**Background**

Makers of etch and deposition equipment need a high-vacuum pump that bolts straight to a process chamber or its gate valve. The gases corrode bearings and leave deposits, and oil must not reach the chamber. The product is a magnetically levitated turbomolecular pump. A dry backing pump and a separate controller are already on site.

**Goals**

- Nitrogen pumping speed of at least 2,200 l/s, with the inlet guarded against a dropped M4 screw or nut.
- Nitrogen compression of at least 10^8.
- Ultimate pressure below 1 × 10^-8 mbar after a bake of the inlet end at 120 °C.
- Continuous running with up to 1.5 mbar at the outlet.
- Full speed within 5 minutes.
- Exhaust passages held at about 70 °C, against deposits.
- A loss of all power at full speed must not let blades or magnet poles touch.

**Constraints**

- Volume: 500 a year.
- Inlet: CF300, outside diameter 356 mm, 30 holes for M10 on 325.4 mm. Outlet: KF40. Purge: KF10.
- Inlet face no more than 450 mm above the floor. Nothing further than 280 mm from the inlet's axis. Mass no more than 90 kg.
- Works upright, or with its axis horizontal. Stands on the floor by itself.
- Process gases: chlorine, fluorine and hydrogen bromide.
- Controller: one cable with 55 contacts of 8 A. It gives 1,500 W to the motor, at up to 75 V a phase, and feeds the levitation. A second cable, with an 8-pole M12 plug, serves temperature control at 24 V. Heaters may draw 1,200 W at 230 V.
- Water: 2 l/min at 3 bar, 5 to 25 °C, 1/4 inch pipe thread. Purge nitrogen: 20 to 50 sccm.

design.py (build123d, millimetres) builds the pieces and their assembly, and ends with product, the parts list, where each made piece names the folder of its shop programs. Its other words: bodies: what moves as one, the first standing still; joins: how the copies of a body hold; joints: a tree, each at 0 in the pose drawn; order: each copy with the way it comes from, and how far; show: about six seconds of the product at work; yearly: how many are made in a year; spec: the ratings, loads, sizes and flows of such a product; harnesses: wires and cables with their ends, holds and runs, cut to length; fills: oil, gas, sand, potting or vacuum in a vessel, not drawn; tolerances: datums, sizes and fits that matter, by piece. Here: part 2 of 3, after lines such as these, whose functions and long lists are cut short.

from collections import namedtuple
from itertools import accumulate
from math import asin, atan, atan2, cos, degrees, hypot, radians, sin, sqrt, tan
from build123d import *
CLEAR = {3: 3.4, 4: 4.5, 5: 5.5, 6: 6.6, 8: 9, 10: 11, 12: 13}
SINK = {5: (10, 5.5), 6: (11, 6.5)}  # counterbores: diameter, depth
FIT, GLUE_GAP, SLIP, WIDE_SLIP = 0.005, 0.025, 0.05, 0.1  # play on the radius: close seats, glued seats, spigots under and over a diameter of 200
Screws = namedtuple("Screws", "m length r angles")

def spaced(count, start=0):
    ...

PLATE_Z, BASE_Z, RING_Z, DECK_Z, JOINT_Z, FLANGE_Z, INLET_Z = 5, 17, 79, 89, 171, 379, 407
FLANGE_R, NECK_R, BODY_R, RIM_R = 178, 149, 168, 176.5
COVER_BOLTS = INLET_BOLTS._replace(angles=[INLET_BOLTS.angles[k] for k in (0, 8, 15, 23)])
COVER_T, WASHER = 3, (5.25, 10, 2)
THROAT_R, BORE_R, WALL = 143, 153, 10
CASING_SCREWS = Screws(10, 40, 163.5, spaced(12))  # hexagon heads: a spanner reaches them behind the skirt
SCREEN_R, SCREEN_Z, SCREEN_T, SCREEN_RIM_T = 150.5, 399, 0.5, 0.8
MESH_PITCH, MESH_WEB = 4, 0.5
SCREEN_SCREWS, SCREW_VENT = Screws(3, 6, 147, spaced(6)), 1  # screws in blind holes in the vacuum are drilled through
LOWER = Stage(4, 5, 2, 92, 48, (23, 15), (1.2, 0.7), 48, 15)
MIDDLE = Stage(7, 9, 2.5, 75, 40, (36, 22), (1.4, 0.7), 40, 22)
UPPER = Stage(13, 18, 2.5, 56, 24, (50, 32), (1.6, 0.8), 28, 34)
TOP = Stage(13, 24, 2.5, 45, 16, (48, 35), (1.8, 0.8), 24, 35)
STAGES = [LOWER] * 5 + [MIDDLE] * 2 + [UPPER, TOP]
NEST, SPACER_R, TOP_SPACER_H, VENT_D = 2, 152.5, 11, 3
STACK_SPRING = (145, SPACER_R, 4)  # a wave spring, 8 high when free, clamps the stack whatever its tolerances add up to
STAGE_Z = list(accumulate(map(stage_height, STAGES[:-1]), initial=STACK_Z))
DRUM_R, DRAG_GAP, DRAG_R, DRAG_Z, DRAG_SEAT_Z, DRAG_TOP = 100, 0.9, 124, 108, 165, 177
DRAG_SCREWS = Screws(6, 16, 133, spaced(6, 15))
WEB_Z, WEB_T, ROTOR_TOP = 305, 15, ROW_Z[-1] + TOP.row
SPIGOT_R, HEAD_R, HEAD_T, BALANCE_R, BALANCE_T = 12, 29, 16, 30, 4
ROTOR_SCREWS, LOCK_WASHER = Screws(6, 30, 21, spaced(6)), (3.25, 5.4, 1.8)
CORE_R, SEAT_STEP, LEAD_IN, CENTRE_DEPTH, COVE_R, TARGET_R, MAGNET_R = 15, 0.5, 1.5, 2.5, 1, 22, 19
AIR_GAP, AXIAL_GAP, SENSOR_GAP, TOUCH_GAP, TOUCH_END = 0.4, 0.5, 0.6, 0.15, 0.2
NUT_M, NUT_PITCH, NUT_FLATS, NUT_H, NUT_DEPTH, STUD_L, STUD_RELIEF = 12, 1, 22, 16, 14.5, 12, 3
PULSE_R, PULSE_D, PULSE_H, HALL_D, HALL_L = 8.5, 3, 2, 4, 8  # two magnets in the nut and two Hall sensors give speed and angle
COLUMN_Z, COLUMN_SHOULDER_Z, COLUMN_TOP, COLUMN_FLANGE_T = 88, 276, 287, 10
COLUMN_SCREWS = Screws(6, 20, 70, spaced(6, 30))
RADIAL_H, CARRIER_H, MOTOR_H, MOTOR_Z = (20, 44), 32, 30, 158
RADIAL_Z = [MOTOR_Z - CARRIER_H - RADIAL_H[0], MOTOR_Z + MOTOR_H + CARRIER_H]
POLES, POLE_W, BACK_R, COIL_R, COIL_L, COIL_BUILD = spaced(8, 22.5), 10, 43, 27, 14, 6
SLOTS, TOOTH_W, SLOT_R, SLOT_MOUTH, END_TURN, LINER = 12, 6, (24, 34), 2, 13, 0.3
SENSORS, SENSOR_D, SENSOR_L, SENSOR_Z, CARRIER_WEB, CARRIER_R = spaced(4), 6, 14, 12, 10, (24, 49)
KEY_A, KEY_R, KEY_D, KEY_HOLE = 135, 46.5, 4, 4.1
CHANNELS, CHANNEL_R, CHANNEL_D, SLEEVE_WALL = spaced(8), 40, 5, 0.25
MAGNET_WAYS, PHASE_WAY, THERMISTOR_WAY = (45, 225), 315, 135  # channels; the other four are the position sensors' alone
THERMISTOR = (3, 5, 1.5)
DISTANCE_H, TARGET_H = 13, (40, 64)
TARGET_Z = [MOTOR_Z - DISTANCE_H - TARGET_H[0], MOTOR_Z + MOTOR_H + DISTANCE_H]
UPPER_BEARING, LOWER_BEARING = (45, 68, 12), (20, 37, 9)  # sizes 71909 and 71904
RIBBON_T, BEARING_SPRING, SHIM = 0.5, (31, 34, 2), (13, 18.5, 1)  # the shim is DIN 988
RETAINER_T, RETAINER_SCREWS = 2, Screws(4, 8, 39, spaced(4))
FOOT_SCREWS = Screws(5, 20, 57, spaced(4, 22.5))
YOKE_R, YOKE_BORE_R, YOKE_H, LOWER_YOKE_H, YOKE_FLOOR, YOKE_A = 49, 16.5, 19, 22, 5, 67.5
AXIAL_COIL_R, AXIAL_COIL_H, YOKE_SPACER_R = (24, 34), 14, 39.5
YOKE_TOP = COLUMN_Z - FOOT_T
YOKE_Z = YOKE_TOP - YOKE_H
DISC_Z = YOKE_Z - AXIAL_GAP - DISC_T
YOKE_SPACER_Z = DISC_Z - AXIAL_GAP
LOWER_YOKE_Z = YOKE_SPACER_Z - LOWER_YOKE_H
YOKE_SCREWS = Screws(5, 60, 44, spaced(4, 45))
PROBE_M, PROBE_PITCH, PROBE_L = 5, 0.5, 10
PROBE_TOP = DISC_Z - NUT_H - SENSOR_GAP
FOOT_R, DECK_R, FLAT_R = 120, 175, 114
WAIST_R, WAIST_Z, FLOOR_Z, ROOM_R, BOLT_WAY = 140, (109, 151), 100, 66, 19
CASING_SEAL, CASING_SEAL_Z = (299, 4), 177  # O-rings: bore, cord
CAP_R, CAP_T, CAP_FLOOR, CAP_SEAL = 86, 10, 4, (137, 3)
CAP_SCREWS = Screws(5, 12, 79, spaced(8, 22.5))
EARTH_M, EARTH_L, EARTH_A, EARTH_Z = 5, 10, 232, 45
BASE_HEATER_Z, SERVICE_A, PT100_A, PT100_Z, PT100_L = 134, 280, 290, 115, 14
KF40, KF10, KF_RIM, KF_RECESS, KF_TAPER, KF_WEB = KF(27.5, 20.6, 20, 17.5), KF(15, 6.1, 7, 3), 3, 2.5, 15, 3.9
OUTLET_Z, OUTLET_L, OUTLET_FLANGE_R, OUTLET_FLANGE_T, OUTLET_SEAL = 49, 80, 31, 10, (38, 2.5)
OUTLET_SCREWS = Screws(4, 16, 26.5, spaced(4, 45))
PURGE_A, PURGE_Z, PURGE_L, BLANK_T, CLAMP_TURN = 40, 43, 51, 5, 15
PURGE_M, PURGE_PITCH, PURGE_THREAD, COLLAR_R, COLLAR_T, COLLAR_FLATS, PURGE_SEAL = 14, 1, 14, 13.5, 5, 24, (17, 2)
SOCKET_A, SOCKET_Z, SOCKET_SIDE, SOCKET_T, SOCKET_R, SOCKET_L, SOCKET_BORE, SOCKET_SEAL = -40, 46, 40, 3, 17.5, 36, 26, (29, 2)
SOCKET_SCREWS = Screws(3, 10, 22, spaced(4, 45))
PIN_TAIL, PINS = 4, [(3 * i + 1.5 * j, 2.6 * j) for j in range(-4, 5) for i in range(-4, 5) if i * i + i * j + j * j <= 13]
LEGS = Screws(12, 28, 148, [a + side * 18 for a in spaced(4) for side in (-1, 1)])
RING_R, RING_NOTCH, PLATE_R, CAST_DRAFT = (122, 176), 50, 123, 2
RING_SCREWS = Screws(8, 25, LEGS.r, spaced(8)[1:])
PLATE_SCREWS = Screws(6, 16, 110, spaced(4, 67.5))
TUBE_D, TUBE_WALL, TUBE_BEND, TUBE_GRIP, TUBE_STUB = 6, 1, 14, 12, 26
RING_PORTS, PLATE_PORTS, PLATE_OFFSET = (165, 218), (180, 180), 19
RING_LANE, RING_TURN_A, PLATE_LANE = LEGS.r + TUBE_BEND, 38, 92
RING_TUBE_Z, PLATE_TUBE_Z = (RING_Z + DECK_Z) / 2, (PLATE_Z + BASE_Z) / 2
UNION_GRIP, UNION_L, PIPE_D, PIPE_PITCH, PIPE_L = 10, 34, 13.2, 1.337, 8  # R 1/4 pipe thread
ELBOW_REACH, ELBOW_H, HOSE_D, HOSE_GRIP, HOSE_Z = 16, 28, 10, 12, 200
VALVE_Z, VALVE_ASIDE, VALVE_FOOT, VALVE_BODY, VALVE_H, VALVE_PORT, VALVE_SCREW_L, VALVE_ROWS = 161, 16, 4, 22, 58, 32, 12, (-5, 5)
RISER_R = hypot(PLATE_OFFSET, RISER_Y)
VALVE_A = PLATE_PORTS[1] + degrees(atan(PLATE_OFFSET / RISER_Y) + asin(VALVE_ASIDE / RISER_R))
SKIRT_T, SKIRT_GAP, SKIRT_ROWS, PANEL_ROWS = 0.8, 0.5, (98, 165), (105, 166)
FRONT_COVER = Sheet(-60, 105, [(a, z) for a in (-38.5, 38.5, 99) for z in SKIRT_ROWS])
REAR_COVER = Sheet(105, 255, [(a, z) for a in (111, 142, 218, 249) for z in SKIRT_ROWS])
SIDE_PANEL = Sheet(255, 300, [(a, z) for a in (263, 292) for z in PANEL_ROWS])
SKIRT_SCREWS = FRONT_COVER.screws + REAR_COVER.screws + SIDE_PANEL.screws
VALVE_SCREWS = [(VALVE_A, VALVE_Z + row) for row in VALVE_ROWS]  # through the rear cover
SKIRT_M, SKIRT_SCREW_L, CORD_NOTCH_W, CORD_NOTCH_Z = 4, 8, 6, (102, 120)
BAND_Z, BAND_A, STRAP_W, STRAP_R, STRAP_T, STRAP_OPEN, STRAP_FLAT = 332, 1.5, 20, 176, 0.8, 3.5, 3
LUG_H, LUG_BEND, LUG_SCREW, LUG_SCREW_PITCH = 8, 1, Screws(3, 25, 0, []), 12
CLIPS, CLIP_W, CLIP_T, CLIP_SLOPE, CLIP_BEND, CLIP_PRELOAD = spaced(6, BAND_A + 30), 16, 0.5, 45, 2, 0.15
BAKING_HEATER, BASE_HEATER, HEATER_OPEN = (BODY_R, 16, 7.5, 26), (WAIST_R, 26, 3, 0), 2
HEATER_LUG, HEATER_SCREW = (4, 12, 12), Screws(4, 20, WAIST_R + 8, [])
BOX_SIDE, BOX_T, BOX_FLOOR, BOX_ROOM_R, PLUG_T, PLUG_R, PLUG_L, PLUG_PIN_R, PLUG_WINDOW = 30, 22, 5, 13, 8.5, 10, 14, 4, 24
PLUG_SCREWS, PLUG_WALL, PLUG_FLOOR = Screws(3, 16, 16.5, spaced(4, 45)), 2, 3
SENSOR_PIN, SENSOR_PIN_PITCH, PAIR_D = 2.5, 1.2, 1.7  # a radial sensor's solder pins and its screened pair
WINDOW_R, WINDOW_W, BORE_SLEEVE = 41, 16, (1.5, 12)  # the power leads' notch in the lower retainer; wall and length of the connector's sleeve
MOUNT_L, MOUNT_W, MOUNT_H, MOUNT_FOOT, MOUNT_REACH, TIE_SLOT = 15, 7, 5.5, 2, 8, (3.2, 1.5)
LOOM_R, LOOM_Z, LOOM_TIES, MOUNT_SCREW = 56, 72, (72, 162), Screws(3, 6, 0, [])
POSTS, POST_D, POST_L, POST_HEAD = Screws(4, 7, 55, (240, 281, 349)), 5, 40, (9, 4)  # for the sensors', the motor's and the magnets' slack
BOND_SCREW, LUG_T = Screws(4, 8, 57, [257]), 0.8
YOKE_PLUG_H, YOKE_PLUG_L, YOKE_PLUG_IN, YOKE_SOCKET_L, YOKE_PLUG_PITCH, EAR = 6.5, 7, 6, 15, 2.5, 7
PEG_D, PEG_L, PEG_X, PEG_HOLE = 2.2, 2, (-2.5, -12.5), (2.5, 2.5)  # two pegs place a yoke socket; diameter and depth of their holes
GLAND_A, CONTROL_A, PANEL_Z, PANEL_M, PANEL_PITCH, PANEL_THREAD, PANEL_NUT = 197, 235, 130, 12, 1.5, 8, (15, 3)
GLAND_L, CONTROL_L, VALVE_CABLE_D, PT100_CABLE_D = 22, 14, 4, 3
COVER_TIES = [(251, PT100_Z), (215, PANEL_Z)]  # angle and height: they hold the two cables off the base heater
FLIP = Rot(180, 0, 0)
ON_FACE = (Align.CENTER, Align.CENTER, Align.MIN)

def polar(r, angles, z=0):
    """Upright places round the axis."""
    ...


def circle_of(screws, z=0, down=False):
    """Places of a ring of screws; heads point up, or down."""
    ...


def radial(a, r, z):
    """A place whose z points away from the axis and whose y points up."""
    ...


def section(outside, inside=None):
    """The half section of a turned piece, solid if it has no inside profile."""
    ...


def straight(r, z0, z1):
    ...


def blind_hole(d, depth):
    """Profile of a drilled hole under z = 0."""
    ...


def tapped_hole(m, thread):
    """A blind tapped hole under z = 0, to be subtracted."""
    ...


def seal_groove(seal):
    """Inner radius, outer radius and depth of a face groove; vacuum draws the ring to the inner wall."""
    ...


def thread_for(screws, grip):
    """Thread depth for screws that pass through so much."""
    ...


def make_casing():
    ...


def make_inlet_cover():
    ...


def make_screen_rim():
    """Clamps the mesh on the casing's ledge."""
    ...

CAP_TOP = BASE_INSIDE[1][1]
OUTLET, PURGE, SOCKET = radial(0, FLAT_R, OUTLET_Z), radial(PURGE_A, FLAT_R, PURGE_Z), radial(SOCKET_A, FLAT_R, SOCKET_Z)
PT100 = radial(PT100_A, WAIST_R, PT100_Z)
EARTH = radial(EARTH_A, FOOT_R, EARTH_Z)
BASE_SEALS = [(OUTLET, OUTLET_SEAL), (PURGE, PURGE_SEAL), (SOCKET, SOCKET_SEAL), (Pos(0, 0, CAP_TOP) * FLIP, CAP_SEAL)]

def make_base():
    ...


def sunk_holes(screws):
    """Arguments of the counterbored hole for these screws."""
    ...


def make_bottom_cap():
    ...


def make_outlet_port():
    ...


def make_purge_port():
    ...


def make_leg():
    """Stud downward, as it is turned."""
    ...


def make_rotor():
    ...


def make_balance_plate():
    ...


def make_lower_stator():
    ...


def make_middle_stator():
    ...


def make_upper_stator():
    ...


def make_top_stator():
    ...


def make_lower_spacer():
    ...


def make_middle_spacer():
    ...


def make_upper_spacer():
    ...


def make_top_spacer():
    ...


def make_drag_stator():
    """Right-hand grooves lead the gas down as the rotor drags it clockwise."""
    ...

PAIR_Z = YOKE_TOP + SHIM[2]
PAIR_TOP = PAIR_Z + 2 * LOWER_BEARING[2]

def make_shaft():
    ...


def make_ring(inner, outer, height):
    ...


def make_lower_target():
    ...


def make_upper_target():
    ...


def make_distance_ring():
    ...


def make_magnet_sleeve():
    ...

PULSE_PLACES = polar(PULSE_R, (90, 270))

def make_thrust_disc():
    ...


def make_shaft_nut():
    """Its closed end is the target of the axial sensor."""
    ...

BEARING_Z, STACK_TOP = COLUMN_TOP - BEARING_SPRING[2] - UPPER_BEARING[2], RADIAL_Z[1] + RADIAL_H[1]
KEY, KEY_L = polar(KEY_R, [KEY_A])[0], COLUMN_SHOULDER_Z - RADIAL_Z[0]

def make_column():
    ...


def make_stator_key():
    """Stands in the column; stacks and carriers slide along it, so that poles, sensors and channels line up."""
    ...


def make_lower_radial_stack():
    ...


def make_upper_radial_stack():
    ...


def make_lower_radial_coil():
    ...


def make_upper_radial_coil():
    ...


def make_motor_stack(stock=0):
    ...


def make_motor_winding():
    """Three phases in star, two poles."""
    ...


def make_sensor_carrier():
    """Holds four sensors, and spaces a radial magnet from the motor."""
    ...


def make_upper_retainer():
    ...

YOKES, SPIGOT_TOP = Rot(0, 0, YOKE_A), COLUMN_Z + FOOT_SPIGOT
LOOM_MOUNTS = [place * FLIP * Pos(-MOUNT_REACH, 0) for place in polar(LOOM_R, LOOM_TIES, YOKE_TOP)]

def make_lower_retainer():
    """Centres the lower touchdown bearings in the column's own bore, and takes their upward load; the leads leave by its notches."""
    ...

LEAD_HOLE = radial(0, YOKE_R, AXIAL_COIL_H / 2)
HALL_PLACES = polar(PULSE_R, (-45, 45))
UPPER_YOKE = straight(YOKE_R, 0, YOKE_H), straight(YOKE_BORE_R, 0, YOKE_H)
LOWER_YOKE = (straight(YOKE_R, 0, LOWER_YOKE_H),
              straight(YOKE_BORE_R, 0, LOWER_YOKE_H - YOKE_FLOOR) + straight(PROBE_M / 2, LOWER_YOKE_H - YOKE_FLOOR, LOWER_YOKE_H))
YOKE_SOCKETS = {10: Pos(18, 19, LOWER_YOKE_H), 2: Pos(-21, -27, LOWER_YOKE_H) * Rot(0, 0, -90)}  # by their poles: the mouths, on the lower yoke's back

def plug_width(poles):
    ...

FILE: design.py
def ears(poles):
    """Places of a yoke socket's two screws."""
    return [Pos(-YOKE_SOCKET_L / 2, side * (plug_width(poles) + EAR) / 2) for side in (-1, 1)]


EAR_TAPS = [place * ear for poles, place in YOKE_SOCKETS.items() for ear in ears(poles)]
PEG_PLACES = [place * Pos(x, 0) for place in YOKE_SOCKETS.values() for x in PEG_X]
EAR_THREAD = thread_for(MOUNT_SCREW, MOUNT_FOOT)


def make_yoke(profiles):
    """A pot magnet with its pole faces on z = 0."""
    with BuildPart() as yoke:
        revolve(section(*profiles), Axis.Z)
        add(make_ring(*AXIAL_COIL_R, AXIAL_COIL_H), mode=Mode.SUBTRACT)
        with Locations(circle_of(YOKE_SCREWS)):
            Hole(CLEAR[YOKE_SCREWS.m] / 2)
        with Locations(LEAD_HOLE):
            Hole(CHANNEL_D / 2, YOKE_R - AXIAL_COIL_R[1] + 1)
        if profiles is LOWER_YOKE:
            with Locations(HALL_PLACES):
                Hole(HALL_D / 2)
            with Locations(EAR_TAPS):
                add(tapped_hole(MOUNT_SCREW.m, EAR_THREAD), mode=Mode.SUBTRACT)
            with Locations(PEG_PLACES):
                add(make_turned(blind_hole(*PEG_HOLE) + [(PEG_HOLE[0] / 2, 0)], [(0, 0)]), mode=Mode.SUBTRACT)
    return yoke.part


def make_upper_yoke():
    return make_yoke(UPPER_YOKE)


def make_lower_yoke():
    return make_yoke(LOWER_YOKE)


def make_axial_coil():
    return make_ring(AXIAL_COIL_R[0] + 0.1, AXIAL_COIL_R[1] - 0.1, AXIAL_COIL_H - 1)


def make_yoke_spacer():
    with BuildPart() as spacer:
        add(make_ring(YOKE_SPACER_R, YOKE_R, YOKE_Z - YOKE_SPACER_Z))
        with Locations(circle_of(YOKE_SCREWS)):
            Hole(CLEAR[YOKE_SCREWS.m] / 2)
    return spacer.part


# ---------------------------------------------------------------- water

def tube_route(ports, edge_r, lane, u_turn=None, offset=0):
    """Steps of a water tube from its first port: (length,) or (angle to the left, radius)."""
    centre, aside = hypot(lane + TUBE_BEND, TUBE_GRIP), TUBE_BEND + offset
    lead = degrees(asin(TUBE_GRIP / centre) + asin(aside / centre))
    entry = [(edge_r + TUBE_STUB - sqrt(centre ** 2 - aside ** 2),), (90 - lead, TUBE_BEND), (TUBE_GRIP,)]
    if u_turn is None:
        return entry + [(ports[1] - ports[0] + 2 * lead - 360, lane)] + entry[::-1]
    hairpin = [(TUBE_GRIP,), (-180, TUBE_BEND), (TUBE_GRIP,)]
    return (entry + [(u_turn + lead - ports[0], lane)] + hairpin + [(360 - 2 * u_turn, lane - 2 * TUBE_BEND)]
            + hairpin + [(ports[1] + lead + u_turn - 360, lane)] + entry[::-1])


Tube = namedtuple("Tube", "start steps")
RING_ENDS = [radial(a, RING_R[1] + TUBE_STUB, 0) for a in RING_PORTS]
PLATE_ENDS = [radial(a, PLATE_R + TUBE_STUB, 0) * Pos(side * PLATE_OFFSET, 0) for a, side in zip(PLATE_PORTS, (-1, 1))]
RING_TUBE = Tube(RING_ENDS[0], tube_route(RING_PORTS, RING_R[1], RING_LANE, RING_TURN_A))
PLATE_TUBE = Tube(PLATE_ENDS[0], tube_route(PLATE_PORTS, PLATE_R, PLATE_LANE, offset=PLATE_OFFSET))


def walk(at, heading, steps):
    """The middle line of a piece that is bent in one plane."""
    with BuildLine() as line:
        for step in steps:
            run = Line(at, at + heading * step[0]) if len(step) == 1 else JernArc(at, heading, step[1], step[0])
            at, heading = run @ 1, run % 1
    return line.wire()


def make_tube(tube, hollow=True):
    path = walk(tube.start.position, -tube.start.z_axis.direction, tube.steps)
    with BuildPart() as bent:
        with BuildSketch(Plane(tube.start)):
            Circle(TUBE_D / 2)
            if hollow:
                Circle(TUBE_D / 2 - TUBE_WALL, mode=Mode.SUBTRACT)
        sweep(path=path)
    return bent.part


def make_ring_tube():
    return make_tube(RING_TUBE)


def make_plate_tube():
    return make_tube(PLATE_TUBE)


def cast_slab(outer, height, inner=0, notch=0):
    """A plate as cast, drafted both ways from its middle."""
    with BuildPart() as slab:
        with BuildSketch():
            Circle(outer)
            if inner:
                Circle(inner, mode=Mode.SUBTRACT)
                Rectangle(notch, outer + 1, align=(Align.CENTER, Align.MAX), mode=Mode.SUBTRACT)
        extrude(amount=height / 2, both=True, taper=CAST_DRAFT)
    return slab.part


def make_cooling_ring():
    """Cast round its tube; open at the front for the outlet."""
    with BuildPart() as ring:
        add(cast_slab(RING_R[1], DECK_Z - RING_Z, RING_R[0], RING_NOTCH))
        add(make_tube(RING_TUBE, hollow=False), mode=Mode.SUBTRACT)
        for screws in (LEGS, RING_SCREWS):
            with Locations(circle_of(screws)):
                Hole(CLEAR[screws.m] / 2)
    return ring.part


def make_cooling_plate():
    """Cast round its tube."""
    with BuildPart() as plate:
        add(cast_slab(PLATE_R, BASE_Z - PLATE_Z))
        add(make_tube(PLATE_TUBE, hollow=False), mode=Mode.SUBTRACT)
        with Locations(circle_of(PLATE_SCREWS, PLATE_Z - PLATE_TUBE_Z, down=True)):
            CounterBoreHole(*sunk_holes(PLATE_SCREWS))
    return plate.part


# ---------------------------------------------------------------- sheet metal

def make_shell(r, thickness, start, end, z0, z1):
    """A rolled sheet with the inside radius r."""
    with BuildPart() as shell:
        revolve(Rot(0, 0, start - 90) * section(straight(r + thickness, z0, z1), straight(r, z0, z1)), Axis.Z, end - start)
    return shell.part


SKIRT_Z, SEAM = (DECK_Z + SKIRT_GAP, JOINT_Z - SKIRT_GAP), degrees(SKIRT_GAP / DECK_R)


def skirt_holes(sheet):
    """Angle, height and diameter of the holes for screws, plugs and the gland."""
    holes = [(a, z, CLEAR[SKIRT_M]) for a, z in SKIRT_SCREWS + VALVE_SCREWS] + [(SERVICE_A, BASE_HEATER_Z, PLUG_WINDOW)]
    holes += [(a, PANEL_Z, PANEL_M + 0.3) for a in (GLAND_A, CONTROL_A)]
    return [hole for hole in holes if sheet.start < hole[0] < sheet.end]


def make_skirt(sheet):
    with BuildPart() as skirt:
        add(make_shell(DECK_R, SKIRT_T, sheet.start + SEAM, sheet.end - SEAM, *SKIRT_Z))
        for a, z, d in skirt_holes(sheet):
            with Locations(radial(a, DECK_R, z)):
                Cylinder(d / 2, 4 * SKIRT_T, mode=Mode.SUBTRACT)
        if sheet is SIDE_PANEL:  # a spare way in for a lead; the pump's own go to the rear cover
            add(make_shell(DECK_R - 1, 3, sheet.end - SEAM - degrees(CORD_NOTCH_W / DECK_R), sheet.end, *CORD_NOTCH_Z), mode=Mode.SUBTRACT)
    return skirt.part


def make_front_cover():
    return make_skirt(FRONT_COVER)


def make_rear_cover():
    return make_skirt(REAR_COVER)


def make_side_panel():
    return make_skirt(SIDE_PANEL)


STRAP_MID_R, KNEE_R = STRAP_R - STRAP_T / 2, LUG_BEND + STRAP_T / 2
LUG_ROOT = Rot(0, 0, STRAP_OPEN) * Pos(-STRAP_FLAT, -STRAP_MID_R - KNEE_R)
LUG_TIP = LUG_ROOT.position - (KNEE_R, LUG_H)
LUG_STEPS = [(LUG_H,), (STRAP_OPEN - 90, KNEE_R), (STRAP_FLAT,)]
STRAP_STEPS = LUG_STEPS + [(360 - 2 * STRAP_OPEN, STRAP_MID_R)] + LUG_STEPS[::-1]
LUG_HOLES = [Pos(LUG_TIP + (STRAP_T / 2, LUG_H / 2, side * LUG_SCREW_PITCH / 2)) * Rot(0, 90, 0) for side in (-1, 1)]
LUG_GRIP = 2 * LUG_TIP.X + STRAP_T


def make_heater_strap():
    """Two screws draw its lugs together."""
    path = walk(LUG_TIP, Vector(0, 1), STRAP_STEPS)
    with BuildPart() as strap:
        with BuildSketch(Plane.XZ.offset(-LUG_TIP.Y)):
            with Locations((LUG_TIP.X, 0)):
                Rectangle(STRAP_T, STRAP_W)
        sweep(path=path)
        with Locations(LUG_HOLES):
            Hole(CLEAR[LUG_SCREW.m] / 2, LUG_GRIP)
    return strap.part


CLIP_R = sqrt((STRAP_R - STRAP_T) ** 2 - (CLIP_W / 2) ** 2)
CLIP_CROWN = STRAP_W - 3
CLIP_LEG = (CLIP_R - BODY_R + CLIP_PRELOAD - (CLIP_BEND + CLIP_T) * (1 - cos(radians(CLIP_SLOPE))) - CLIP_T * cos(radians(CLIP_SLOPE))) / sin(radians(CLIP_SLOPE))


def make_strap_clip():
    """A spring that bridges the heater and keeps it under the strap; its crown lies under z = 0."""
    with BuildPart() as clip:
        with BuildSketch(Plane.YZ):
            with BuildLine():
                crown = Line((0, -CLIP_T / 2), (CLIP_CROWN / 2, -CLIP_T / 2))
                knee = JernArc(crown @ 1, (1, 0), CLIP_BEND + CLIP_T / 2, -CLIP_SLOPE)
                PolarLine(knee @ 1, CLIP_LEG, -CLIP_SLOPE)
            trace(line_width=CLIP_T)
            mirror(about=Plane.YZ)
        extrude(amount=CLIP_W / 2, both=True)
    return clip.part


# ---------------------------------------------------------------- bought parts

def make_turned(outside, inside=None):
    with BuildPart() as part:
        revolve(section(outside, inside), Axis.Z)
    return part.part


def hexagon(flats, z0, z1):
    """A chamfered hexagon."""
    r, edge = flats / 2, 0.06 * flats
    with BuildPart() as part:
        with BuildSketch(Plane.XY.offset(z0)):
            RegularPolygon(r, 6, major_radius=False)
        extrude(amount=z1 - z0)
        add(make_turned([(r - 0.1, z0), (1.2 * r, z0 + edge), (1.2 * r, z1 - edge), (r - 0.1, z1)]), mode=Mode.INTERSECT)
    return part.part


HEADS = {3: (5.5, 2.5), 4: (7, 3), 5: (8.5, 4), 6: (10, 5), 8: (13, 6), 10: (16, 8)}  # ISO 4762: head, key


def make_screw(screws, vented=False):
    m, (head, key) = screws.m, HEADS[screws.m]
    with BuildPart() as screw:
        add(make_turned(straight(m / 2, -screws.length, 0) + [(head / 2, 0), (head / 2, 0.9 * m), (head / 2 - 0.1 * m, m)]))
        with BuildSketch(Plane.XY.offset(m)):
            RegularPolygon(key / 2, 6, major_radius=False)
        extrude(amount=-0.55 * m, mode=Mode.SUBTRACT)
        if vented:
            Hole(SCREW_VENT / 2)
    return screw.part


def make_bolt(screws, flats, head):
    with BuildPart() as bolt:
        add([make_turned(straight(screws.m / 2, -screws.length, 0)), hexagon(flats, 0, head)])
    return bolt.part


def make_pan_screw(m, length):
    """With its captive plain and spring washers."""
    with BuildPart() as screw:
        add(make_turned(straight(m / 2, -length, 0) + straight(1.1 * m, 0, 0.2 * m) + straight(0.8 * m, 0.2 * m, 0.45 * m)
                        + [(0.9 * m, 0.45 * m), (0.9 * m, 1.1 * m, 0.35 * m)]))
        with Locations((0, 0, 1.1 * m)):
            for turn in (0, 90):
                Box(m, 0.22 * m, 0.9 * m, rotation=(0, 0, turn), mode=Mode.SUBTRACT)
    return screw.part


def make_nut(m, flats, height):
    with BuildPart() as nut:
        add(hexagon(flats, 0, height))
        Hole(m / 2)
    return nut.part


def make_o_ring(seal):
    with BuildPart() as ring:
        Torus(sum(seal) / 2, seal[1] / 2)
    return ring.part


def make_screen_mesh():
    """Its cells hold back an M4 nut or screw, even one without a head; those under the rim are left out."""
    n, cell = int(THROAT_R / MESH_PITCH), Wire.make_rect(MESH_PITCH - MESH_WEB, MESH_PITCH - MESH_WEB)
    steps = [(k + 0.5) * MESH_PITCH for k in range(-n, n)]
    holes = [Pos(x, y) * cell for x in steps for y in steps if hypot(x, y) <= THROAT_R - MESH_PITCH / 2]
    holes += [place * Wire.make_circle(CLEAR[SCREEN_SCREWS.m] / 2) for place in circle_of(SCREEN_SCREWS)]
    return Solid.extrude(Face(Wire.make_circle(SCREEN_R), holes), (0, 0, SCREEN_T))


def make_bearing(bore, outside, width):
    wall = (outside - bore) / 7
    with BuildPart() as bearing:
        add(make_ring(bore / 2, outside / 2, width))
        with Locations((0, 0, 0), (0, 0, width - 1)):
            add(make_ring(bore / 2 + wall, outside / 2 - wall, 1), mode=Mode.SUBTRACT)
    return bearing.part


def make_ribbon(bearing, width):
    return make_ring(bearing[1] / 2, bearing[1] / 2 + RIBBON_T, width)


def make_band_heater(r, width, thick, drop):
    """A silicone heater on a thin steel band, open at the front; its terminal box is riveted to the band at the back."""
    with BuildPart() as band:
        add(make_shell(r, thick, HEATER_OPEN, 360 - HEATER_OPEN, -width / 2, width / 2))
        add(make_shell(r, BOX_FLOOR - 1, 174, 186, -drop - BOX_SIDE / 2, 0))
        with Locations(radial(180, r + BOX_T, -drop) * FLIP):
            Box(BOX_SIDE, BOX_SIDE, BOX_T - 1, align=ON_FACE)
            Cylinder(BOX_ROOM_R, BOX_T - BOX_FLOOR, align=ON_FACE, mode=Mode.SUBTRACT)
            with Locations(circle_of(PLUG_SCREWS)):
                Cylinder(PLUG_SCREWS.m / 2, PLUG_SCREWS.length, align=ON_FACE, mode=Mode.SUBTRACT)
    return band.part


LUG_X = WAIST_R * tan(radians(HEATER_OPEN)) + HEATER_LUG[0] / 2 + 0.5
HEATER_SCREW_PLACE = Pos(LUG_X + HEATER_LUG[0] / 2, -HEATER_SCREW.r) * Rot(0, 90, 0)


def make_base_heater():
    """A screw draws its two lugs together."""
    with BuildPart() as heater:
        add(make_band_heater(*BASE_HEATER))
        for side, d in ((1, CLEAR[HEATER_SCREW.m]), (-1, HEATER_SCREW.m)):
            with Locations((side * LUG_X, -WAIST_R - 1)):
                Box(*HEATER_LUG, align=(Align.CENTER, Align.MAX, Align.CENTER))
            with Locations(Pos(side * LUG_X, -HEATER_SCREW.r) * Rot(0, 90, 0)):
                Hole(d / 2, HEATER_LUG[0])
    return heater.part


PLUG_PINS = polar(PLUG_PIN_R, spaced(3))


def make_heater_plug():
    """Its flange is the terminal box's lid; live, neutral and earth pins stand in the shroud, and end in solder cups under z = 0."""
    with BuildPart() as plug:
        Box(BOX_SIDE, BOX_SIDE, PLUG_T, align=ON_FACE)
        Cylinder(PLUG_R, PLUG_L, align=ON_FACE)
        with Locations((0, 0, PLUG_FLOOR)):
            Cylinder(PLUG_R - PLUG_WALL, PLUG_L, align=ON_FACE, mode=Mode.SUBTRACT)
        with Locations(circle_of(PLUG_SCREWS)):
            Hole(CLEAR[PLUG_SCREWS.m] / 2)
        with Locations([Pos(0, 0, -PIN_TAIL) * pin for pin in PLUG_PINS]):
            Cylinder(1, PIN_TAIL + PLUG_L - 2, align=ON_FACE)
    return plug.part


def make_connector():
    with BuildPart() as socket:
        with BuildSketch():
            RectangleRounded(SOCKET_SIDE, SOCKET_SIDE, 4)
        extrude(amount=SOCKET_T)
        add(make_ring(SOCKET_R - 3, SOCKET_R, SOCKET_L))
        with Locations(circle_of(SOCKET_SCREWS)):
            Hole(CLEAR[SOCKET_SCREWS.m] / 2)
        with Locations([(x, y, -PIN_TAIL) for x, y in PINS]):
            Cylinder(0.5, 18, align=ON_FACE)
    return socket.part


def make_connector_cap():
    top = SOCKET_L + 2
    return make_turned([(SOCKET_R + 2, 12), (SOCKET_R + 2, top, 4), (2.5, top), (1.5, top - 0.6), (0, top - 0.6)],
                       [(SOCKET_R - 0.02, 12), (SOCKET_R - 0.02, SOCKET_L), (0, SOCKET_L)])


def make_outlet_cap():
    """Its bead snaps behind the flange's rim."""
    r, plug = KF40.r + 0.1, KF40.recess_r - 0.2
    return make_turned([(r + 1.4, -6), (r + 1.4, 1, 1.2), (plug - 1, 1), (plug - 3, -1.4), (0, -1.4)],
                       [(r + 0.2, -6), (r - 0.6, -KF_RIM - 0.5), (r, -KF_RIM), (r, 0), (plug, 0), (plug - 2, -2.4), (0, -2.4)])


def make_centring_ring():
    lip = KF10.recess_r - 0.1
    return make_turned(straight(lip, -2, 0) + [(12.5, 0, 1.5), (12.5, KF_WEB, 1.5)] + straight(lip, KF_WEB, KF_WEB + 2), straight(lip - 1, -2, KF_WEB + 2))


CLAMP_EAR, CLAMP_SCREW = 8, Screws(4, 16, 27.5, [])
CLAMP_SCREW_PLACE = Pos(CLAMP_SCREW.r, -CLAMP_EAR) * Rot(90, 0, 0)  # from below, where a key has room
CLAMP = PURGE * Pos(0, 0, PURGE_L + KF_WEB / 2) * Rot(0, 0, CLAMP_TURN)


def make_blank():
    """Its sealing face lies on z = 0."""
    return make_turned([(KF10.r - (BLANK_T - KF_RIM) / tan(radians(KF_TAPER)), -BLANK_T), (KF10.r, -KF_RIM), (KF10.r, 0)],
                       [(0, -BLANK_T), (0, -KF_RECESS), (KF10.recess_r, -KF_RECESS), (KF10.recess_r, 0)])


def make_clamp_jaw(upper):
    """The lower jaw carries the link on which the upper one swings; a screw draws their free ends together."""
    bore, root, half, side = 11, KF10.r + 2.2, 8, 1 if upper else -1
    flank = [KF_WEB / 2 + KF_RIM + (KF10.r - r) * tan(radians(KF_TAPER)) for r in (bore, root)]
    with BuildPart() as jaw:
        with BuildSketch() as outline:
            Circle(24)
            Polygon((-27, 9), (-27, -13), (-4, -27), (16, -28), (32, -19), (32, CLAMP_EAR), (18, CLAMP_EAR), align=None)
            fillet(outline.vertices().filter_by(lambda v: hypot(v.X, v.Y) > 25), 3)
            with Locations((0, side * 21)):
                Rectangle(80, 40, mode=Mode.INTERSECT)
        extrude(amount=half, both=True)
        chamfer(jaw.edges().filter_by(lambda e: abs(abs(e.center().Z) - half) < 0.01), 0.7)
        add(make_turned([(bore, -half), (bore, -flank[0]), (root, -flank[1]), (root, flank[1]), (bore, flank[0]), (bore, half)]), mode=Mode.SUBTRACT)
        with Locations((-23.5, 0)):  # link, and the slot for it
            Box(9, 20, 3.2 if upper else 3, mode=Mode.SUBTRACT if upper else Mode.ADD)
        with Locations([(-22, 6 * side, end * half) for end in (-1, 1)]):  # rivet heads
            Cylinder(2, 1.4)
        with Locations(CLAMP_SCREW_PLACE):
            Hole((CLAMP_SCREW.m if upper else CLEAR[CLAMP_SCREW.m]) / 2, CLAMP_SCREW.length + 3)
            Cylinder(3.75, CLAMP_SCREW.length, align=ON_FACE, mode=Mode.SUBTRACT)
    return jaw.part


def make_sleeve():
    """Keeps an axial coil's leads off the edges of their hole."""
    return make_ring(CHANNEL_D / 2 - SLIP - SLEEVE_WALL, CHANNEL_D / 2 - SLIP, YOKE_R - AXIAL_COIL_R[1])


def make_bore_sleeve():
    """Keeps the leads off the inner edge of the connector's bore."""
    r, (wall, length) = SOCKET_BORE / 2 - SLIP, BORE_SLEEVE
    return make_turned(straight(r, 0, length - LEAD_IN) + [(r - SEAT_STEP, length)], [(r - wall, 0, 0.8 * wall), (r - wall, length, 0.5 * wall)])


def make_radial_sensor():
    """Its solder pins, two for the coil and one for the screen, reach into the channel."""
    with BuildPart() as sensor:
        Cylinder(SENSOR_D / 2 - SLIP, SENSOR_L, align=ON_FACE)
        with GridLocations(SENSOR_PIN_PITCH, 0, 3, 1):
            Cylinder(0.25, SENSOR_L + SENSOR_PIN, align=ON_FACE)
    return sensor.part


def make_tie_mount():
    """Its screw stands on the origin; the leads lie along x on the bridge, and the tie passes under it."""
    with BuildPart() as mount:
        with Locations((MOUNT_REACH / 2, 0)):
            Box(MOUNT_L, MOUNT_W, MOUNT_FOOT, align=ON_FACE)
        with Locations((MOUNT_REACH, 0, MOUNT_FOOT)):
            Box(MOUNT_L - MOUNT_REACH, MOUNT_W, MOUNT_H - MOUNT_FOOT, align=ON_FACE)
            Box(TIE_SLOT[0], MOUNT_W, TIE_SLOT[1], align=ON_FACE, mode=Mode.SUBTRACT)
        fillet(mount.edges().group_by(Axis.Z)[-1], 0.8)
        Hole(CLEAR[MOUNT_SCREW.m] / 2)
    return mount.part


def make_tie_post():
    """A shoulder screw: the slack of the leads is tied behind it, out of the yokes' way."""
    with BuildPart() as post:
        add(make_turned(straight(POSTS.m / 2, -POSTS.length, 0) + straight(POST_D / 2, 0, POST_L) + straight(POST_HEAD[0] / 2, POST_L, POST_L + POST_HEAD[1])))
        with BuildSketch(Plane.XY.offset(POST_L + POST_HEAD[1])):
            RegularPolygon(HEADS[POSTS.m][1] / 2, 6, major_radius=False)
        extrude(amount=-0.55 * POSTS.m, mode=Mode.SUBTRACT)
        Hole(SCREW_VENT / 2)
    return post.part


def plug_nose(poles, play=0):
    """What enters a yoke socket, whose mouth lies on x = 0; its two barbs latch in the socket's sides."""
    width = plug_width(poles) - 2
    with BuildPart() as nose:
        with Locations((-YOKE_PLUG_IN / 2, 0, YOKE_PLUG_H / 2)):
            Box(YOKE_PLUG_IN + play, width + play, YOKE_PLUG_H - 2 + play)
            Box(1.5 + play, width + 0.8 + play, 2 + play)
    return nose.part

def make_yoke_socket(poles):
    with BuildPart() as socket:
        with Locations((-YOKE_SOCKET_L / 2, 0)):
            Box(YOKE_SOCKET_L, plug_width(poles), YOKE_PLUG_H, align=ON_FACE)
            Box(EAR, plug_width(poles) + 2 * EAR, MOUNT_FOOT, align=ON_FACE)
        with Locations([(x, 0) for x in PEG_X]):
            add(make_turned([(PEG_D / 4, -PEG_L)] + straight(PEG_D / 2, -PEG_L / 2, 0)))
        add(plug_nose(poles, 0.1), mode=Mode.SUBTRACT)
        with Locations(ears(poles)):
            Hole(CLEAR[MOUNT_SCREW.m] / 2)
    return socket.part


def make_yoke_plug(poles):
    with BuildPart() as plug:
        with Locations((YOKE_PLUG_L / 2, 0, YOKE_PLUG_H / 2)):
            Box(YOKE_PLUG_L, plug_width(poles), YOKE_PLUG_H - 0.5)
        add(plug_nose(poles))
    return plug.part


def make_gland():
    """Its seal is drawn shut on the valve's cable."""
    with BuildPart() as gland:
        add([make_turned(straight(PANEL_M / 2, -PANEL_THREAD, 5.5) + [(7.4, 5.5), (7.4, GLAND_L, 3)]), hexagon(15, 0, 3.5), hexagon(15, 5.5, 16)])
        Hole(VALVE_CABLE_D / 2)
    return gland.part


CONTROL_PINS = polar(2.75, spaced(7, 245)) + [Location()]


def make_control_plug():
    """Takes the controller's cable for temperature sensor and water valve; its solder cups lie under z = 0."""
    with BuildPart() as plug:
        add([make_turned(straight(PANEL_M / 2, -PANEL_THREAD, CONTROL_L), [(0, -PANEL_THREAD), (0, 5)] + straight(PANEL_M / 2 - 1.5, 5, CONTROL_L)), hexagon(15, 0, 3.5)])
        with Locations([Pos(0, 0, -PANEL_THREAD - 2) * pin for pin in CONTROL_PINS]):
            Cylinder(0.4, PANEL_THREAD + CONTROL_L, align=ON_FACE)
    return plug.part


def make_union():
    """The tube ends on z = 0."""
    with BuildPart() as union:
        add([hexagon(14, -UNION_GRIP, 2), hexagon(19, 5, UNION_L - UNION_GRIP)])
        Cylinder(5.5, 5, align=ON_FACE)
        add(make_turned(straight(TUBE_D / 2, -UNION_GRIP, 0) + straight(TUBE_D / 2 - TUBE_WALL, 0, 10) + straight(PIPE_D / 2, 10, UNION_L - UNION_GRIP)), mode=Mode.SUBTRACT)
    return union.part


def make_plug():
    with BuildPart() as plug:
        add(make_turned(straight(PIPE_D / 2, -PIPE_L, 2.3) + [(PIPE_D / 2 - 0.7, 3)]))
        with BuildSketch(Plane.XY.offset(3)):
            RegularPolygon(3, 6, major_radius=False)
        extrude(amount=-5, mode=Mode.SUBTRACT)
    return plug.part


def make_elbow():
    """Its thread points to -z, its hose nut along y."""
    with BuildPart() as elbow:
        add(make_turned(straight(PIPE_D / 2, -PIPE_L, 4) + straight(5.5, 4, ELBOW_REACH)))
        with Locations(Pos(0, 0, ELBOW_REACH) * Rot(-90, 0, 0)):
            add([hexagon(14, -7, 12), hexagon(17, 12, ELBOW_H - 4), make_turned(straight(HOSE_D / 2 + 1, 12, ELBOW_H))])
            add(make_turned(straight(3.5, -3, ELBOW_H - HOSE_GRIP) + straight(HOSE_D / 2, ELBOW_H - HOSE_GRIP, ELBOW_H)), mode=Mode.SUBTRACT)
        add(make_turned(straight(3, -PIPE_L, ELBOW_REACH)), mode=Mode.SUBTRACT)
    return elbow.part


UNIONS = [Pos(0, 0, z) * end for ends, z in ((PLATE_ENDS, PLATE_TUBE_Z), (RING_ENDS, RING_TUBE_Z)) for end in ends]
MOUTHS = [place * Pos(0, 0, UNION_L - UNION_GRIP) for place in UNIONS]


VALVE = radial(VALVE_A, DECK_R + SKIRT_T, VALVE_Z)
VALVE_BORE = Pos(-VALVE_ASIDE, 0, sqrt(RISER_R ** 2 - VALVE_ASIDE ** 2) - DECK_R - SKIRT_T)
HOSE_ENDS = [(place * Pos(0, ELBOW_H - HOSE_GRIP, ELBOW_REACH)).position for place in MOUTHS[1::2]]
VALVE_ENDS = [(VALVE * VALVE_BORE * Pos(0, side * (VALVE_PORT - HOSE_GRIP))).position for side in (-1, 1)]


def make_valve():
    """Its foot lies on z = 0, and the water runs along y; it is open without current."""
    with BuildPart() as valve:
        with Locations((-VALVE_ASIDE / 2, 0)):
            Box(VALVE_ASIDE + 12, 19, VALVE_FOOT, align=ON_FACE)
        with Locations((-VALVE_ASIDE, 0, VALVE_FOOT)):
            Box(VALVE_BODY, VALVE_BODY, VALVE_BODY, align=ON_FACE)
            add(make_turned([(VALVE_BODY / 2 - 1, VALVE_BODY), (VALVE_BODY / 2 - 1, 50, 2), (4, 50), (4, VALVE_H)]))  # coil and its socket
        with Locations([VALVE_BORE * Rot(turn, 0, 0) for turn in (-90, 90)]):
            add([make_turned(straight(6, 0, VALVE_PORT)), hexagon(17, VALVE_PORT - 14, VALVE_PORT)])
            add(make_turned(straight(2.5, -1, VALVE_PORT - HOSE_GRIP) + straight(HOSE_D / 2, VALVE_PORT - HOSE_GRIP, VALVE_PORT)), mode=Mode.SUBTRACT)
        with Locations([(0, row) for row in VALVE_ROWS]):
            Hole(CLEAR[SKIRT_M] / 2)
    return valve.part


def make_hose():
    """Leads the water from the valve to the cooling ring."""
    ends = [VALVE_ENDS[1], HOSE_ENDS[1]]
    tops = [Vector(end.X, end.Y, HOSE_Z) for end in ends]
    with BuildPart() as hose:
        with BuildLine():
            Line(ends[0], tops[0])
            TangentArc(tops, tangent=(0, 0, 1))
            Line(tops[1], ends[1])
        with BuildSketch(Plane(ends[0])):
            Circle(HOSE_D / 2)
            Circle(HOSE_D / 2 - 1, mode=Mode.SUBTRACT)
        sweep()
    return hose.part


def make_pt100():
    with BuildPart() as sensor:
        add([make_turned(straight(2, -6, 0)), hexagon(7, 0, 5), make_turned(straight(2.5, 5, PT100_L))])
    return sensor.part


def stage_places(stage, turns=(0,)):
    """Splits of neighbouring stators stand a quarter turn apart."""
    return [Pos(0, 0, z) * Rot(0, 0, 90 * k + turn) for k, z in enumerate(STAGE_Z) if STAGES[k] is stage for turn in turns]


CARRIERS = [Pos(0, 0, MOTOR_Z - CARRIER_H), Pos(0, 0, RADIAL_Z[1]) * Rot(0, 0, 2 * KEY_A - 180) * FLIP]
SENSOR_HEIGHTS = [MOTOR_Z - CARRIER_H + SENSOR_Z, RADIAL_Z[1] - SENSOR_Z]
RADIAL_COILS = [[radial(a, COIL_R, z + high / 2) for a in POLES] for z, high in zip(RADIAL_Z, RADIAL_H)]
THERMISTOR_R, THERMISTOR_Z = sum(SLOT_R) / 2, MOTOR_Z - END_TURN - THERMISTOR[2] / 2
YOKE_PLACES = [YOKES * Pos(0, 0, YOKE_SPACER_Z) * Rot(0, 180, 0), YOKES * Pos(0, 0, YOKE_Z)]
HALLS = [YOKES * Pos(0, 0, PROBE_TOP - HALL_L) * place for place in HALL_PLACES]
BAND, BASE_BAND = Rot(0, 0, BAND_A) * Pos(0, 0, BAND_Z), Rot(0, 0, SERVICE_A - 180) * Pos(0, 0, BASE_HEATER_Z)
HEATER_PLUGS = [band * radial(180, r + BOX_T, -drop) for band, (r, *_, drop) in ((BASE_BAND, BASE_HEATER), (BAND, BAKING_HEATER))]
YOKE_MOUTHS = {poles: YOKE_PLACES[0] * place for poles, place in YOKE_SOCKETS.items()}
GLAND, CONTROL = (radial(a, DECK_R + SKIRT_T, PANEL_Z) for a in (GLAND_A, CONTROL_A))
PANEL_NUTS = [radial(a, sqrt(DECK_R ** 2 - (PANEL_NUT[0] / 2) ** 2), PANEL_Z) * FLIP for a in (GLAND_A, CONTROL_A)]
MOUNTS = LOOM_MOUNTS + [radial(a, sqrt(DECK_R ** 2 - (MOUNT_L / 2) ** 2), z) * FLIP * Pos(-MOUNT_REACH / 2, 0) for a, z in COVER_TIES]

if __name__ == "__main__":
    def copies(piece, places):
        return [place * piece for place in places]

    def screwed(screws, z, down=False, on=Location(), vented=False):
        return copies(make_screw(screws, vented), [on * place for place in circle_of(screws, z, down)])

    def sealed(place, seal):
        return place * Pos(0, 0, -seal_groove(seal)[2] / 2) * make_o_ring(seal)

    def levels(*heights):
        return [Pos(0, 0, z) for z in heights]

    assembly = Compound(children=[
        Location() * make_base(),  # Base-1
        Location() * make_casing(),  # Casing-1
        Pos(0, 0, CASING_SEAL_Z) * make_o_ring(CASING_SEAL),  # Casing seal-1
        *copies(make_ring(*WASHER), circle_of(CASING_SCREWS, WAIST_Z[1], down=True)),  # Casing washer
        *copies(make_bolt(CASING_SCREWS, 16, 6.4), circle_of(CASING_SCREWS, WAIST_Z[1] - WASHER[2], down=True)),  # Casing screw
        Pos(0, 0, SCREEN_Z) * make_screen_mesh(),  # Screen mesh-1
        Pos(0, 0, SCREEN_Z + SCREEN_T) * make_screen_rim(),  # Screen rim-1
        *screwed(SCREEN_SCREWS, SCREEN_Z + SCREEN_T + SCREEN_RIM_T, vented=True),  # Screen screw
        Pos(0, 0, INLET_Z) * make_inlet_cover(),  # Inlet cover-1
        *screwed(COVER_BOLTS, INLET_Z + COVER_T + WASHER[2]),  # Cover bolt
        *copies(make_ring(*WASHER), circle_of(COVER_BOLTS, FLANGE_Z, down=True) + circle_of(COVER_BOLTS, INLET_Z + COVER_T)),  # Cover washer
        *copies(make_nut(COVER_BOLTS.m, 16, 8.4), circle_of(COVER_BOLTS, FLANGE_Z - WASHER[2], down=True)),  # Cover nut
        *copies(make_lower_stator(), stage_places(LOWER, (0, 180))),  # Lower stator
        *copies(make_middle_stator(), stage_places(MIDDLE, (0, 180))),  # Middle stator
        *copies(make_upper_stator(), stage_places(UPPER, (0, 180))),  # Upper stator
        *copies(make_top_stator(), stage_places(TOP, (0, 180))),  # Top stator
        *copies(make_lower_spacer(), stage_places(LOWER)),  # Lower spacer
        *copies(make_middle_spacer(), stage_places(MIDDLE)),  # Middle spacer
        Pos(0, 0, STAGE_Z[-2]) * make_upper_spacer(),  # Upper spacer-1
        Pos(0, 0, STAGE_Z[-1]) * make_top_spacer(),  # Top spacer-1
        Pos(0, 0, STAGE_Z[-1] + TOP_SPACER_H) * make_ring(*STACK_SPRING),  # Stack spring-1
        Location() * make_drag_stator(),  # Drag stator-1
        *screwed(DRAG_SCREWS, DRAG_TOP - SINK[DRAG_SCREWS.m][1], vented=True),  # Drag screw
        Location() * make_rotor(),  # Rotor-1
        Pos(0, 0, WEB_Z + WEB_T) * make_balance_plate(),  # Balance plate-1
        *copies(make_ring(*LOCK_WASHER), circle_of(ROTOR_SCREWS, WEB_Z + WEB_T + BALANCE_T)),  # Rotor washer
        *screwed(ROTOR_SCREWS, WEB_Z + WEB_T + BALANCE_T + LOCK_WASHER[2], vented=True),  # Rotor screw
        Location() * make_shaft(),  # Shaft-1
        Pos(0, 0, TARGET_Z[0]) * make_lower_target(),  # Lower target-1
        Pos(0, 0, TARGET_Z[1]) * make_upper_target(),  # Upper target-1
        *copies(make_distance_ring(), levels(MOTOR_Z - DISTANCE_H, MOTOR_Z + MOTOR_H)),  # Distance ring
        Pos(0, 0, MOTOR_Z) * make_ring(CORE_R, MAGNET_R, MOTOR_H),  # Motor magnet-1
        Pos(0, 0, MOTOR_Z) * make_magnet_sleeve(),  # Magnet sleeve-1
        Pos(0, 0, DISC_Z) * make_thrust_disc(),  # Thrust disc-1
        Pos(0, 0, DISC_Z - NUT_H) * make_shaft_nut(),  # Shaft nut-1
        *copies(make_turned(straight(PULSE_D / 2, 0, PULSE_H)), [Pos(0, 0, DISC_Z - NUT_H) * place for place in PULSE_PLACES]),  # Pulse magnet
        Location() * make_column(),  # Column-1
        *screwed(COLUMN_SCREWS, FLOOR_Z + COLUMN_FLANGE_T, vented=True),  # Column screw
        Pos(0, 0, RADIAL_Z[0]) * KEY * make_stator_key(),  # Stator key-1
        Pos(0, 0, RADIAL_Z[0]) * make_lower_radial_stack(),  # Lower radial stack-1
        Pos(0, 0, RADIAL_Z[1]) * make_upper_radial_stack(),  # Upper radial stack-1
        *copies(make_lower_radial_coil(), RADIAL_COILS[0]),  # Lower radial coil
        *copies(make_upper_radial_coil(), RADIAL_COILS[1]),  # Upper radial coil
        *copies(make_sensor_carrier(), CARRIERS),  # Sensor carrier
        *copies(make_radial_sensor(), [radial(a, TARGET_R + SENSOR_GAP, z) for z in SENSOR_HEIGHTS for a in SENSORS]),  # Radial sensor
        Pos(0, 0, MOTOR_Z) * make_motor_stack(),  # Motor stack-1
        Pos(0, 0, MOTOR_Z) * make_motor_winding(),  # Motor winding-1
        polar(THERMISTOR_R, [THERMISTOR_WAY], THERMISTOR_Z)[0] * Box(*THERMISTOR),  # Motor thermistor-1
        Pos(0, 0, BEARING_Z) * make_ribbon(UPPER_BEARING, COLUMN_TOP - BEARING_Z),  # Upper damper ribbon-1
        Pos(0, 0, BEARING_Z) * make_bearing(*UPPER_BEARING),  # Upper touchdown bearing-1
        Pos(0, 0, BEARING_Z + UPPER_BEARING[2]) * make_ring(*BEARING_SPRING),  # Bearing spring-1
        Pos(0, 0, COLUMN_TOP) * make_upper_retainer(),  # Upper retainer-1
        *screwed(RETAINER_SCREWS, COLUMN_TOP + RETAINER_T, vented=True),  # Retainer screw
        Location() * make_lower_retainer(),  # Lower retainer-1
        *screwed(FOOT_SCREWS, YOKE_TOP, down=True, vented=True),  # Foot screw
        Pos(0, 0, PAIR_Z) * make_ribbon(LOWER_BEARING, PAIR_TOP - PAIR_Z),  # Lower damper ribbon-1
        *copies(make_bearing(*LOWER_BEARING), levels(PAIR_Z, PAIR_Z + LOWER_BEARING[2])),  # Lower touchdown bearing
        Pos(0, 0, YOKE_TOP) * make_ring(*SHIM),  # Bearing shim-1
        YOKE_PLACES[1] * make_upper_yoke(),  # Upper yoke-1
        YOKES * Pos(0, 0, YOKE_SPACER_Z) * make_yoke_spacer(),  # Yoke spacer-1
        YOKE_PLACES[0] * make_lower_yoke(),  # Lower yoke-1
        *copies(make_axial_coil(), [place * Pos(0, 0, 1) for place in YOKE_PLACES]),  # Axial coil
        *copies(make_sleeve(), [place * LEAD_HOLE * Pos(0, 0, 0.5) * FLIP for place in YOKE_PLACES]),  # Coil sleeve
        *screwed(YOKE_SCREWS, LOWER_YOKE_Z, down=True, on=YOKES),  # Yoke screw
        Pos(0, 0, PROBE_TOP - PROBE_L) * make_turned(straight(PROBE_M / 2, 0, PROBE_L)),  # Axial sensor-1
        Pos(0, 0, LOWER_YOKE_Z) * FLIP * make_nut(PROBE_M, 8, 2.5),  # Sensor nut-1
        *copies(make_turned(straight(HALL_D / 2 - SLIP, 0, HALL_L)), HALLS),  # Rotation sensor
        YOKE_MOUTHS[10] * make_yoke_socket(10),  # Yoke socket-1
        YOKE_MOUTHS[10] * make_yoke_plug(10),  # Yoke plug-1
        YOKE_MOUTHS[2] * make_yoke_socket(2),  # Coil socket-1
        YOKE_MOUTHS[2] * make_yoke_plug(2),  # Coil plug-1
        *copies(make_screw(MOUNT_SCREW, vented=True), [YOKE_PLACES[0] * place * Pos(0, 0, MOUNT_FOOT) for place in EAR_TAPS]),  # Ear screw
        *copies(make_tie_mount(), MOUNTS),  # Tie mount
        *copies(make_screw(MOUNT_SCREW, vented=True), [place * Pos(0, 0, MOUNT_FOOT) for place in LOOM_MOUNTS]),  # Mount screw
        *copies(make_tie_post(), circle_of(POSTS, YOKE_TOP, down=True)),  # Tie post
        *screwed(BOND_SCREW, YOKE_TOP - LUG_T, down=True, vented=True),  # Inner earth screw
        SOCKET * Pos(0, 0, ROOM_R - 2 - FLAT_R) * make_bore_sleeve(),  # Bore sleeve-1
        Pos(0, 0, CAP_TOP - CAP_T) * make_bottom_cap(),  # Bottom cap-1
        sealed(*BASE_SEALS[3]),  # Cap seal-1
        *screwed(CAP_SCREWS, CAP_TOP - CAP_T + SINK[CAP_SCREWS.m][1], down=True),  # Cap screw
        OUTLET * make_outlet_port(),  # Outlet port-1
        sealed(OUTLET, OUTLET_SEAL),  # Outlet seal-1
        *screwed(OUTLET_SCREWS, OUTLET_FLANGE_T, on=OUTLET),  # Outlet screw
        OUTLET * Pos(0, 0, OUTLET_L) * make_outlet_cap(),  # Outlet cap-1
        PURGE * make_purge_port(),  # Purge port-1
        sealed(PURGE, PURGE_SEAL),  # Purge seal-1
        PURGE * Pos(0, 0, PURGE_L) * make_centring_ring(),  # Centring ring-1
        PURGE * Pos(0, 0, PURGE_L + KF_WEB) * FLIP * make_blank(),  # Purge blank-1
        CLAMP * make_clamp_jaw(upper=True),  # Upper clamp jaw-1
        CLAMP * make_clamp_jaw(upper=False),  # Lower clamp jaw-1
        CLAMP * CLAMP_SCREW_PLACE * make_screw(CLAMP_SCREW),  # Clamp screw-1
        SOCKET * make_connector(),  # Connector-1
        sealed(SOCKET, SOCKET_SEAL),  # Connector seal-1
        *screwed(SOCKET_SCREWS, SOCKET_T, on=SOCKET),  # Connector screw
        SOCKET * make_connector_cap(),  # Connector cap-1
        Pos(0, 0, PLATE_TUBE_Z) * make_cooling_plate(),  # Cooling plate-1
        Pos(0, 0, PLATE_TUBE_Z) * make_plate_tube(),  # Plate tube-1
        *screwed(PLATE_SCREWS, PLATE_Z + SINK[PLATE_SCREWS.m][1], down=True),  # Plate screw
        Pos(0, 0, RING_TUBE_Z) * make_cooling_ring(),  # Cooling ring-1
        Pos(0, 0, RING_TUBE_Z) * make_ring_tube(),  # Ring tube-1
        *screwed(RING_SCREWS, RING_Z, down=True),  # Ring screw
        *copies(make_leg(), [place * Rot(0, 0, 30) for place in circle_of(LEGS, RING_Z, down=True)]),  # Leg
        *copies(make_union(), UNIONS),  # Water union
        *copies(make_plug(), MOUTHS[::2]),  # Water plug
        *copies(make_elbow(), MOUTHS[1::2]),  # Water elbow
        Pos(HOSE_ENDS[0]) * make_ring(HOSE_D / 2 - 1, HOSE_D / 2, VALVE_ENDS[0].Z - HOSE_ENDS[0].Z),  # Riser hose-1
        VALVE * make_valve(),  # Water valve-1
        *copies(make_pan_screw(SKIRT_M, VALVE_SCREW_L), [VALVE * Pos(0, row, VALVE_FOOT) for row in VALVE_ROWS]),  # Valve screw
        Location() * make_hose(),  # Water hose-1
        Location() * make_front_cover(),  # Front cover-1
        Location() * make_rear_cover(),  # Rear cover-1
        Location() * make_side_panel(),  # Side panel-1
        *copies(make_pan_screw(SKIRT_M, SKIRT_SCREW_L), [radial(a, DECK_R + SKIRT_T, z) for a, z in SKIRT_SCREWS]),  # Skirt screw
        BASE_BAND * make_base_heater(),  # Base heater-1
        BASE_BAND * HEATER_SCREW_PLACE * make_pan_screw(HEATER_SCREW.m, HEATER_SCREW.length),  # Heater screw-1
        PT100 * make_pt100(),  # Temperature sensor-1
        EARTH * make_pan_screw(EARTH_M, EARTH_L),  # Earth screw-1
        BAND * make_band_heater(*BAKING_HEATER),  # Baking heater-1
        *copies(make_heater_plug(), HEATER_PLUGS),  # Heater plug
        *[screw for place in HEATER_PLUGS for screw in screwed(PLUG_SCREWS, PLUG_T, on=place)],  # Box screw
        GLAND * make_gland(),  # Valve gland-1
        CONTROL * make_control_plug(),  # Control plug-1
        *copies(make_nut(PANEL_M, *PANEL_NUT), PANEL_NUTS),  # Panel nut
        BAND * make_heater_strap(),  # Heater strap-1
